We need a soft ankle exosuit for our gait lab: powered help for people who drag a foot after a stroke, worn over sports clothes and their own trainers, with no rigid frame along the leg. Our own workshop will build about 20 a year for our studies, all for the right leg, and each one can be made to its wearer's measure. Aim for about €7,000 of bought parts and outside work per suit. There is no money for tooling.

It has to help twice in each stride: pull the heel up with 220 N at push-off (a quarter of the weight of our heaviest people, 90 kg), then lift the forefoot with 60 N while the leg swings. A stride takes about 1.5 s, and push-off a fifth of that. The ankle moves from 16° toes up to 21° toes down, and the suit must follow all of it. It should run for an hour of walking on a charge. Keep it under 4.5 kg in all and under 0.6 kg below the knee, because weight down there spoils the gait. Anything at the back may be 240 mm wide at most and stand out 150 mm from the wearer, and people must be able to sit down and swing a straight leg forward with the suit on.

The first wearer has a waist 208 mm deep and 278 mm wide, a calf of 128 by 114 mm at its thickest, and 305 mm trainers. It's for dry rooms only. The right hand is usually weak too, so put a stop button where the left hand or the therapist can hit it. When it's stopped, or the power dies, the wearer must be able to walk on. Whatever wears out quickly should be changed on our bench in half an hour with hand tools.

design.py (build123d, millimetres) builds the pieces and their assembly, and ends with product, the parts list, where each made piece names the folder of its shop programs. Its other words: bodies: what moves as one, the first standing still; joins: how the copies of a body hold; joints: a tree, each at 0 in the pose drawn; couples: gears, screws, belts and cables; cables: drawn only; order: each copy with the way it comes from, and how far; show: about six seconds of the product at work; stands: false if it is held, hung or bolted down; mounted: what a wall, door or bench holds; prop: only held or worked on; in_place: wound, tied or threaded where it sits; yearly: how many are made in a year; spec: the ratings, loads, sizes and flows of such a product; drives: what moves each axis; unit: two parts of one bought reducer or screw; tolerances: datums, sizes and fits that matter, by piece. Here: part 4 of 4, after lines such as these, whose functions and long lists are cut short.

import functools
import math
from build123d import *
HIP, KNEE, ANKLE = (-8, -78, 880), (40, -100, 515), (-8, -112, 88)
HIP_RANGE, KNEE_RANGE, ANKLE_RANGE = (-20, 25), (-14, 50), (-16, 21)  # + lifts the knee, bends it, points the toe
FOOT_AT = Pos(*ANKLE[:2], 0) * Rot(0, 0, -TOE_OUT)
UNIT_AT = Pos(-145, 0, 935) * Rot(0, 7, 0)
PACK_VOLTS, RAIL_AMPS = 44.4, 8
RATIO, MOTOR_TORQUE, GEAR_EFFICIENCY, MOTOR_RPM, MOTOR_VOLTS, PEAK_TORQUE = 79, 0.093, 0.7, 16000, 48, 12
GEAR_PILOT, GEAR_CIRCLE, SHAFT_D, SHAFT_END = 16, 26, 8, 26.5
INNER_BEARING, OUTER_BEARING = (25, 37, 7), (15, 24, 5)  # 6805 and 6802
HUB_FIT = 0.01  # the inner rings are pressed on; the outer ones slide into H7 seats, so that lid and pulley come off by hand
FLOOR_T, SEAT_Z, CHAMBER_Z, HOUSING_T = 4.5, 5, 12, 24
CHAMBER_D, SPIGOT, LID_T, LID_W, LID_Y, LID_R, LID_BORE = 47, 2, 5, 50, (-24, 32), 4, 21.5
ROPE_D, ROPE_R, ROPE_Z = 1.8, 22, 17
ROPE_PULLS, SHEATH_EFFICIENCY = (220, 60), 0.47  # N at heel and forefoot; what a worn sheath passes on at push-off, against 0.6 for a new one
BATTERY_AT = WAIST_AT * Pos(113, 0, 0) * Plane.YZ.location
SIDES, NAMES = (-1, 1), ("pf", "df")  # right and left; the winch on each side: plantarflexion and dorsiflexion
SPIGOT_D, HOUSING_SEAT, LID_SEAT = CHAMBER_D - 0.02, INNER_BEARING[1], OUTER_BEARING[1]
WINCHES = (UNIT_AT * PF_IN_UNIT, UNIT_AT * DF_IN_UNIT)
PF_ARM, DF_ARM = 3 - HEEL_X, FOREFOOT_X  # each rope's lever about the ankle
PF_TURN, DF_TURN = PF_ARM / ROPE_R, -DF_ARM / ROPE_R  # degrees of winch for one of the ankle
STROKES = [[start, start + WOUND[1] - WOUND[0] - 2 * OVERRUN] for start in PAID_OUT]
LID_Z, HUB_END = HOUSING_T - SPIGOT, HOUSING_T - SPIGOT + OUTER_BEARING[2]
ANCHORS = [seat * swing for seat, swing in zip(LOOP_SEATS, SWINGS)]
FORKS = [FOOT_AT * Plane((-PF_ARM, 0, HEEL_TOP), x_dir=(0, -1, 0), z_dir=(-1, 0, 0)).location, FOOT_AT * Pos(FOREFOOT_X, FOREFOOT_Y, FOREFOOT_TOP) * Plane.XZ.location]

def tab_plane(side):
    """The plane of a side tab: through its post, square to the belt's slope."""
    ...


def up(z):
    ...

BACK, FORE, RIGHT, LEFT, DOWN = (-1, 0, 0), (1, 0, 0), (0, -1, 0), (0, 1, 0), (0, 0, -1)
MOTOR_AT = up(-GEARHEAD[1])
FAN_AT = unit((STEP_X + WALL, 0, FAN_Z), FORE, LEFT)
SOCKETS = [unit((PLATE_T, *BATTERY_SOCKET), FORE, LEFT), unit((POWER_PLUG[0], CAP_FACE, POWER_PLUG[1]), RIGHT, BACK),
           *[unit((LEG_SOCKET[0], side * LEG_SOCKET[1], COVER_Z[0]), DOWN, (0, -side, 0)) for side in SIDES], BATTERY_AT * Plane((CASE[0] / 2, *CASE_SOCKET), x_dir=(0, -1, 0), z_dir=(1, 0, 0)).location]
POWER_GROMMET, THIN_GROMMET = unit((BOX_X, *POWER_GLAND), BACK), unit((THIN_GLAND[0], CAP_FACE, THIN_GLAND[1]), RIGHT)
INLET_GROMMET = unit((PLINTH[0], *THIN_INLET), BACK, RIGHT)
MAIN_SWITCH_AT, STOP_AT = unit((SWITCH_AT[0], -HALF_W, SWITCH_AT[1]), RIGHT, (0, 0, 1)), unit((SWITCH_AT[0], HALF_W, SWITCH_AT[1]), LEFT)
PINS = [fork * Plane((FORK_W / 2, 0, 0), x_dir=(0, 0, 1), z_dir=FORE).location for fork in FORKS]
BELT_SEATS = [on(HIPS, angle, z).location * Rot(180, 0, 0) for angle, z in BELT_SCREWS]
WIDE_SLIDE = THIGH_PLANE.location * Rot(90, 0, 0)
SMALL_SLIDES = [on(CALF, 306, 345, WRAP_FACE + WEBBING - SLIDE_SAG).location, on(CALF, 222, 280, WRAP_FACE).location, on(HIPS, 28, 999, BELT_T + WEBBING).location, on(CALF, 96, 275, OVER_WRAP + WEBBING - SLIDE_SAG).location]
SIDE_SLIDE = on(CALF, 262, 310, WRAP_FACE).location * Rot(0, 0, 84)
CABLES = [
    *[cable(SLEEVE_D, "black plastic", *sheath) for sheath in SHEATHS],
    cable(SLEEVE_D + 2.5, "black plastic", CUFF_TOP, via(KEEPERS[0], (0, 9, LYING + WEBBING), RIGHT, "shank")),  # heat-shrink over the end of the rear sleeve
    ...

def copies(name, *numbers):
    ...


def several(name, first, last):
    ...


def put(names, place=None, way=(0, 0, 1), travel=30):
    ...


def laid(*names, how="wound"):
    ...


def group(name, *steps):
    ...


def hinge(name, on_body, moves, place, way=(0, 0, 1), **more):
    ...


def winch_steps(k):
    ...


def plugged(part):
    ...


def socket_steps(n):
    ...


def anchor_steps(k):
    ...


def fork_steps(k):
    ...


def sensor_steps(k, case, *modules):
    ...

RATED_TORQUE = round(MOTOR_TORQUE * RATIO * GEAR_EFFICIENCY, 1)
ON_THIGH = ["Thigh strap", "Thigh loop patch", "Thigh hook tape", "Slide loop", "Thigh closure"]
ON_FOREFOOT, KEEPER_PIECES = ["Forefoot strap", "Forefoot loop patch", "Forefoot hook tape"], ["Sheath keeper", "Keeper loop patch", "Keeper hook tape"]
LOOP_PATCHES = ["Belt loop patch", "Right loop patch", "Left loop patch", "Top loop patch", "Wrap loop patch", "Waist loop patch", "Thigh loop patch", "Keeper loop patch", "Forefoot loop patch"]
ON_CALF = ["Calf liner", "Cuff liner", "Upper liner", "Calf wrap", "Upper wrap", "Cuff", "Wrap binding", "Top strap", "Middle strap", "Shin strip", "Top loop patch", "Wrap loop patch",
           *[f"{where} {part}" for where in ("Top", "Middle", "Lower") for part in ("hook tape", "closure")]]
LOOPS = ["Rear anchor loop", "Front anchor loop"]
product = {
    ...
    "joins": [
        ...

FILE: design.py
        ["Waist strap-1", "Battery case-1", "tie"], ["Waist strap-1", "Waist belt-1", "sew"], ["Pack protection board-1", "Battery pack-1", "glue"], ["Pack plug-1", "Battery pack-1", "glue"],
        *[[f"{name}-1", "Thigh strap-1", "sew"] for name in ("Thigh closure", "Thigh loop patch", "Slide loop")], ["Thigh hook tape-1", "Thigh closure-1", "sew"],
        ["Wide slide-1", "Slide loop-1", "sew"],  # the loop is sewn shut round one bar
        *[[f"{name}-1", "Calf liner-1", "sew"] for name in ("Upper liner", "Cuff liner", "Calf wrap")], ["Cuff-1", "Cuff liner-1", "sew"],
        *[[name, "Calf wrap-1", "sew"] for name in ("Middle strap-1", "Shin strip-1", "Wrap loop patch-1", "Narrow slide-2", "Three-bar slide-1")],
        *[[f"{where} closure-1", other, "sew"] for where, root in (("Top", "Top strap-1"), ("Middle", "Shin strip-1"), ("Lower", "Shin strip-1")) for other in (root, f"{where} hook tape-1")],
        *[[f"{name}-1", "Calf wrap-1", "sew"] for name in LOOPS],
        *[[name, "Upper wrap-1", "sew"] for name in ("Calf wrap-1", "Upper liner-1", "Wrap binding-1", "Top strap-1", "Top loop patch-1", "Sheath keeper-1")],
        ["Sheath keeper-2", "Top strap-1", "sew"], ["Narrow slide-1", "Middle strap-1", "sew"], ["Narrow slide-4", "Lower closure-1", "sew"],
        *[[f"{name}-1", other, how] for n, name in enumerate(("Heel strap", "Forefoot strap")) for other, how in (("Insole board-1", "sew"), (f"Detent pin-{n + 1}", "tie"))],
    ],
    "joints": [
        # Hip, knee and ankle are the wearer's own, and his muscles hold them
        hinge("hip", "pelvis", "thigh", Pos(*HIP), RIGHT, range=HIP_RANGE, holds_by=["Wearer trunk-1", "Wearer thigh-1"]),
        hinge("knee", "thigh", "shank", Pos(*KNEE), LEFT, range=KNEE_RANGE, holds_by=["Wearer knee-1", "Wearer shank-1"]),
        hinge("ankle", "shank", "foot", FOOT_AT * up(ANKLE[2]), LEFT, range=ANKLE_RANGE),
        # A winch's range is the controller's, 94 mm of rope; it ends 12 degrees short of each buffer. What it winds in beyond the ankle's share stretches the suit.
        *[hinge(f"{name} winch", "pelvis", f"{name} pulley", at * up(ROPE_Z), (0, 0, side), range=stroke) for name, at, side, stroke in zip(NAMES, WINCHES, SIDES, STROKES)],
        *[hinge(f"{name} rotor", "pelvis", f"{name} rotor", at * MOTOR_AT, (0, 0, side)) for name, at, side in zip(NAMES, WINCHES, SIDES)],
        hinge("fan", "pelvis", "fan", FAN_AT),
        {**hinge("stop button", "pelvis", "stop button", STOP_AT, DOWN, range=[0, 4], holds_by=["Emergency stop button body-1", "Emergency stop button head-1"]), "type": "slide"},
    ],
    "couples": [
        # Each winch has its own motor and only pulls; its rope is slack while the other works. The levers are those of the flat foot, without the suit's give
        {"follows": "ankle", "drive": "pf winch", "ratio": 1 / PF_TURN, "cable": True},
        {"follows": "df winch", "drive": "ankle", "ratio": DF_TURN, "cable": True},
        *[{"follows": f"{name} rotor", "drive": f"{name} winch", "ratio": RATIO, "between": [f"Motor rotor-{k + 1}", f"Gearhead output-{k + 1}"], "unit": True} for k, name in enumerate(NAMES)],
    ],
    "drives": [{"joint": f"{name} winch", "by": [f"Motor stator-{k + 1}", f"Motor rotor-{k + 1}"], "rated": RATED_TORQUE, "peak": PEAK_TORQUE, "speed": round(6 * MOTOR_RPM * PACK_VOLTS / MOTOR_VOLTS / RATIO, -2), "brake": False}
               for k, name in enumerate(NAMES)],
    "cables": CABLES,
    "order": [
        *winch_steps(0),
        *winch_steps(1),
        group("cover", put("Rear cover-1"), put(copies("Insert", 1, 2), UNIT_AT, BACK), put(["Fan frame-1", "Fan rotor-1"], UNIT_AT, FORE, 45), put(several("Fan screw", 1, 4), UNIT_AT, BACK),
              put("Antenna-1", UNIT_AT, FORE, 40), put(["Start button-1", "Status lamp-1"], UNIT_AT, RIGHT), put(["Start button nut-1", "Status lamp nut-1"], UNIT_AT, LEFT, 12), *socket_steps(3), *socket_steps(4)),
        group("top box", put("Top box-1"), put(several("Insert", 3, 6), UNIT_AT, FORE), put("Main switch-1", MAIN_SWITCH_AT), put(["Emergency stop button body-1", "Emergency stop button head-1"], STOP_AT, travel=40),
              put("Emergency stop button nut-1", STOP_AT, DOWN, 35), put("Grommet-1", POWER_GROMMET, travel=10), put("Small grommet-2", INLET_GROMMET, travel=10), *laid("Cable tie-1", "Small cable tie-2", how="tied")),
        group("right cap", put("Right end cap-1"), *socket_steps(2), put("Small grommet-1", THIN_GROMMET, travel=10), *laid("Small cable tie-1", how="tied")),
        group("saddle", put("Saddle-1"), *[put(f"Saddle insert-{n + 1}", at) for n, at in enumerate(BELT_SEATS)], *[put(f"Strap post-{n + 1}", tab_plane(side).location, travel=85) for n, side in enumerate(SIDES)]),
        group("drive unit", put("@winch 1"), put("@winch 2", UNIT_AT, LEFT, 140), put("Base plate-1", UNIT_AT, FORE), put(several("Frame screw", 1, 4), UNIT_AT, FORE), put("Outer plate-1", UNIT_AT, BACK),
              put(several("Frame screw", 5, 8), UNIT_AT, BACK), put(several("Standoff", 1, 8), UNIT_AT, BACK, 12), put(["Controller board-1", "Power board-1"], UNIT_AT, BACK, 60), put(several("Board screw", 1, 8), UNIT_AT, BACK),
              put(copies("Servo drive", 1, 2), UNIT_AT, BACK), put(several("Drive screw", 1, 4), UNIT_AT, BACK), *socket_steps(1), put("@top box", UNIT_AT, BACK, 60), put(several("Box screw", 1, 4), UNIT_AT, FORE),
              put("@right cap", UNIT_AT, RIGHT), put(copies("Cap screw", 1, 2), UNIT_AT, RIGHT), put("Left end cap-1", UNIT_AT, LEFT), put(copies("Cap screw", 3, 4), UNIT_AT, LEFT),
              put("@cover", UNIT_AT, BACK), put(several("Cover screw", 1, 4), UNIT_AT, BACK, 45), put(copies("Guard", 1, 2), UNIT_AT, BACK), put(copies("Guard screw", 1, 2), UNIT_AT, BACK),
              *[step for n in (1, 2) for step in (group(f"adjuster {n}", put(f"Sheath adjuster-{n}"), put(f"Lock nut-{n}", UNIT_AT, travel=12)), put(f"@adjuster {n}", UNIT_AT, DOWN, 12))],
              put("Belly pan-1", UNIT_AT, DOWN), put(copies("Pan screw", 1, 2), UNIT_AT, DOWN),
              *[put(plug, at, travel=10) for plug, at in zip(plugged("plug"), SOCKETS[:4])],
              put("Back pad-1", UNIT_AT, FORE), put("@saddle", UNIT_AT, FORE), put(several("Saddle wave washer", 1, 4), UNIT_AT, FORE, 40), put(several("Saddle screw", 1, 4), UNIT_AT, FORE, 40)),
        group("battery lid", put("Battery lid-1"), put("Lid pad-1", BATTERY_AT, DOWN)),
        group("battery", put("Battery case-1"), put(several("Insert", 7, 10), BATTERY_AT), *[put(name, BATTERY_AT, travel=45) for name in ("Pack pad-1", "Partition pad-1", "Pack cradle-1", "Pack cradle-2", "Fuse holder-1")], *socket_steps(5),
              put(["Battery pack-1", "Pack protection board-1", "Pack plug-1"], BATTERY_AT, travel=45), put("@battery lid", BATTERY_AT), put(several("Battery screw", 1, 4), BATTERY_AT)),
        anchor_steps(0),
        anchor_steps(1),
        fork_steps(0),
        fork_steps(1),
        sensor_steps(0, "Sensor case-1", "Inertial sensor-1"),
        sensor_steps(1, "Radio sensor case-1", "Sensor cell-1", "Radio inertial sensor-1"),
        group("belt", put("Waist belt-1"), *laid(*[f"{name}-1" for name in ("Belt binding", *LOOP_PATCHES[:3], "Belt closure", "Belt hook tape", "Belt flap", "Flap binding")]),
              put("Narrow slide-3", SMALL_SLIDES[2]), put("@drive unit", Pos(), BACK, 60),
              *[put(f"Belt spacer-{n + 1}", at, travel=10) for n, at in enumerate(BELT_SEATS)], put("Belt stiffener-1", Pos(), FORE),
              *[put(f"Belt screw-{n + 1}", at) for n, at in enumerate(BELT_SEATS)], put("Lumbar pad-1", Pos(), FORE),
              *laid(*copies("Tab hook tape", 1, 2)), *laid("Right side tab-1", "Left side tab-1", how="threaded"), *laid(*copies("Tab stripe", 1, 2))),
        group("insole", put("Insole board-1"), put("Insole foam-1", Pos()), put("Forefoot strap-1", FOOT_AT, BACK, 150), *laid("Forefoot loop patch-1", "Forefoot hook tape-1"), put("Heel strap-1", FOOT_AT, DOWN, 110)),
        put([*[f"Wearer {part}-1" for part in ("trunk", "left leg", "thigh", "knee", "shank", "foot")], "Wearer foot-2"]),
        put("@belt", Pos(), BACK, 300),
        put("@insole", FOOT_AT, DOWN, 120),
        put("@battery", BATTERY_AT), *laid("Waist strap-1", *copies("Waist loop patch", 1, 2), *copies("Waist hook tape", 1, 2)), put("Power plug-2", SOCKETS[4], travel=10),
        *laid(*[f"{name}-1" for name in ON_THIGH[:3]]), put("Wide slide-1", WIDE_SLIDE), *laid(*[f"{name}-1" for name in ON_THIGH[3:]], how="threaded"),
        *laid(*[f"{name}-1" for name in ON_CALF]), *[put(f"Narrow slide-{n + 1}", SMALL_SLIDES[n]) for n in (0, 1, 3)], put("Three-bar slide-1", SIDE_SLIDE),
        *[step for n, at in enumerate(ANCHORS) for step in (put(f"@anchor {n + 1}", at), *laid(f"{LOOPS[n]}-1", how="threaded"), *laid(*[f"{name}-{n + 1}" for name in KEEPER_PIECES]))],
        *[{"put": [f"Trainer upper-{n}", f"Trainer sole-{n}"], "in_place": "opened"} for n in (1, 2)],
        *[put(f"@sensor {n}", Pos(), travel=28) for n in (1, 2)],
        *[step for n in (1, 2) for step in (put(f"@fork {n}", FORKS[n - 1], LEFT, 15), put([f"Detent pin-{n}", f"Detent pin ring-{n}"], PINS[n - 1], travel=40))],
    ],
    "show": [{"move": {"hip": hip, "knee": knee, "pf winch": round(ankle * PF_TURN, 1), "fan": 720 * (k + 1)}, "seconds": seconds}
             for k, (hip, knee, ankle, seconds) in enumerate(2 * [(-10, 6, -14, 0.7), (-5, 40, 19, 0.6), (22, 44, -6, 0.7), (20, 2, -10, 0.6), (0, 0, 0, 0.5)])],
    "stands": False,
    "mounted": ["Waist belt-1"],
    "tolerances": {
        "Pulley housing": {"general": "ISO 2768-mK", "datums": [[0, 20, 0], [0, 0, FLOOR_T / 2]],
                           "features": [{"at": [0, 0, FLOOR_T / 2], "size": "H7"}, {"at": [0, 0, SEAT_Z + 3], "size": "H7", "position": 0.03, "ra": 0.8}, {"at": [CHAMBER_D / 2, 0, HOUSING_T - 1], "size": "H7", "position": 0.03}]},
        "Pulley lid": {"general": "ISO 2768-mK", "features": [{"at": [0, 0, LID_Z + 2], "size": "H7", "position": 0.03, "ra": 0.8}, {"at": [SPIGOT_D / 2, 0, HOUSING_T - 1], "size": "h8"}]},
        "Pulley": {"general": "ISO 2768-mK", "features": [{"at": [-SHAFT_D / 2, 0, ROPE_Z], "size": "H7"},
                                                        *[{"at": [-(d + HUB_FIT) / 2, 0, z + 3], "size": "js6", "ra": 0.8} for d, z in ((INNER_BEARING[0], SEAT_Z), (OUTER_BEARING[0], LID_Z))]]},
    },
    "spec": {"grams": 4170, "volts": PACK_VOLTS, "watts": 60, "run_hours": 1,
             "work": [{"drive": "pf winch", "by": "motor", "out": "ankle", "travel": ANKLE_RANGE[1] - ANKLE_RANGE[0], "newtons": ROPE_PULLS[0] * PF_ARM, "rated": 1000 * RATED_TORQUE}],
             # The rear winch pulls this hard for a fifth of each stride.
             "loads": [{"joint": f"{name} winch", "newton_metres": round(pull / SHEATH_EFFICIENCY * ROPE_R / 1000, 1)} for name, pull in zip(NAMES, ROPE_PULLS)]},
}
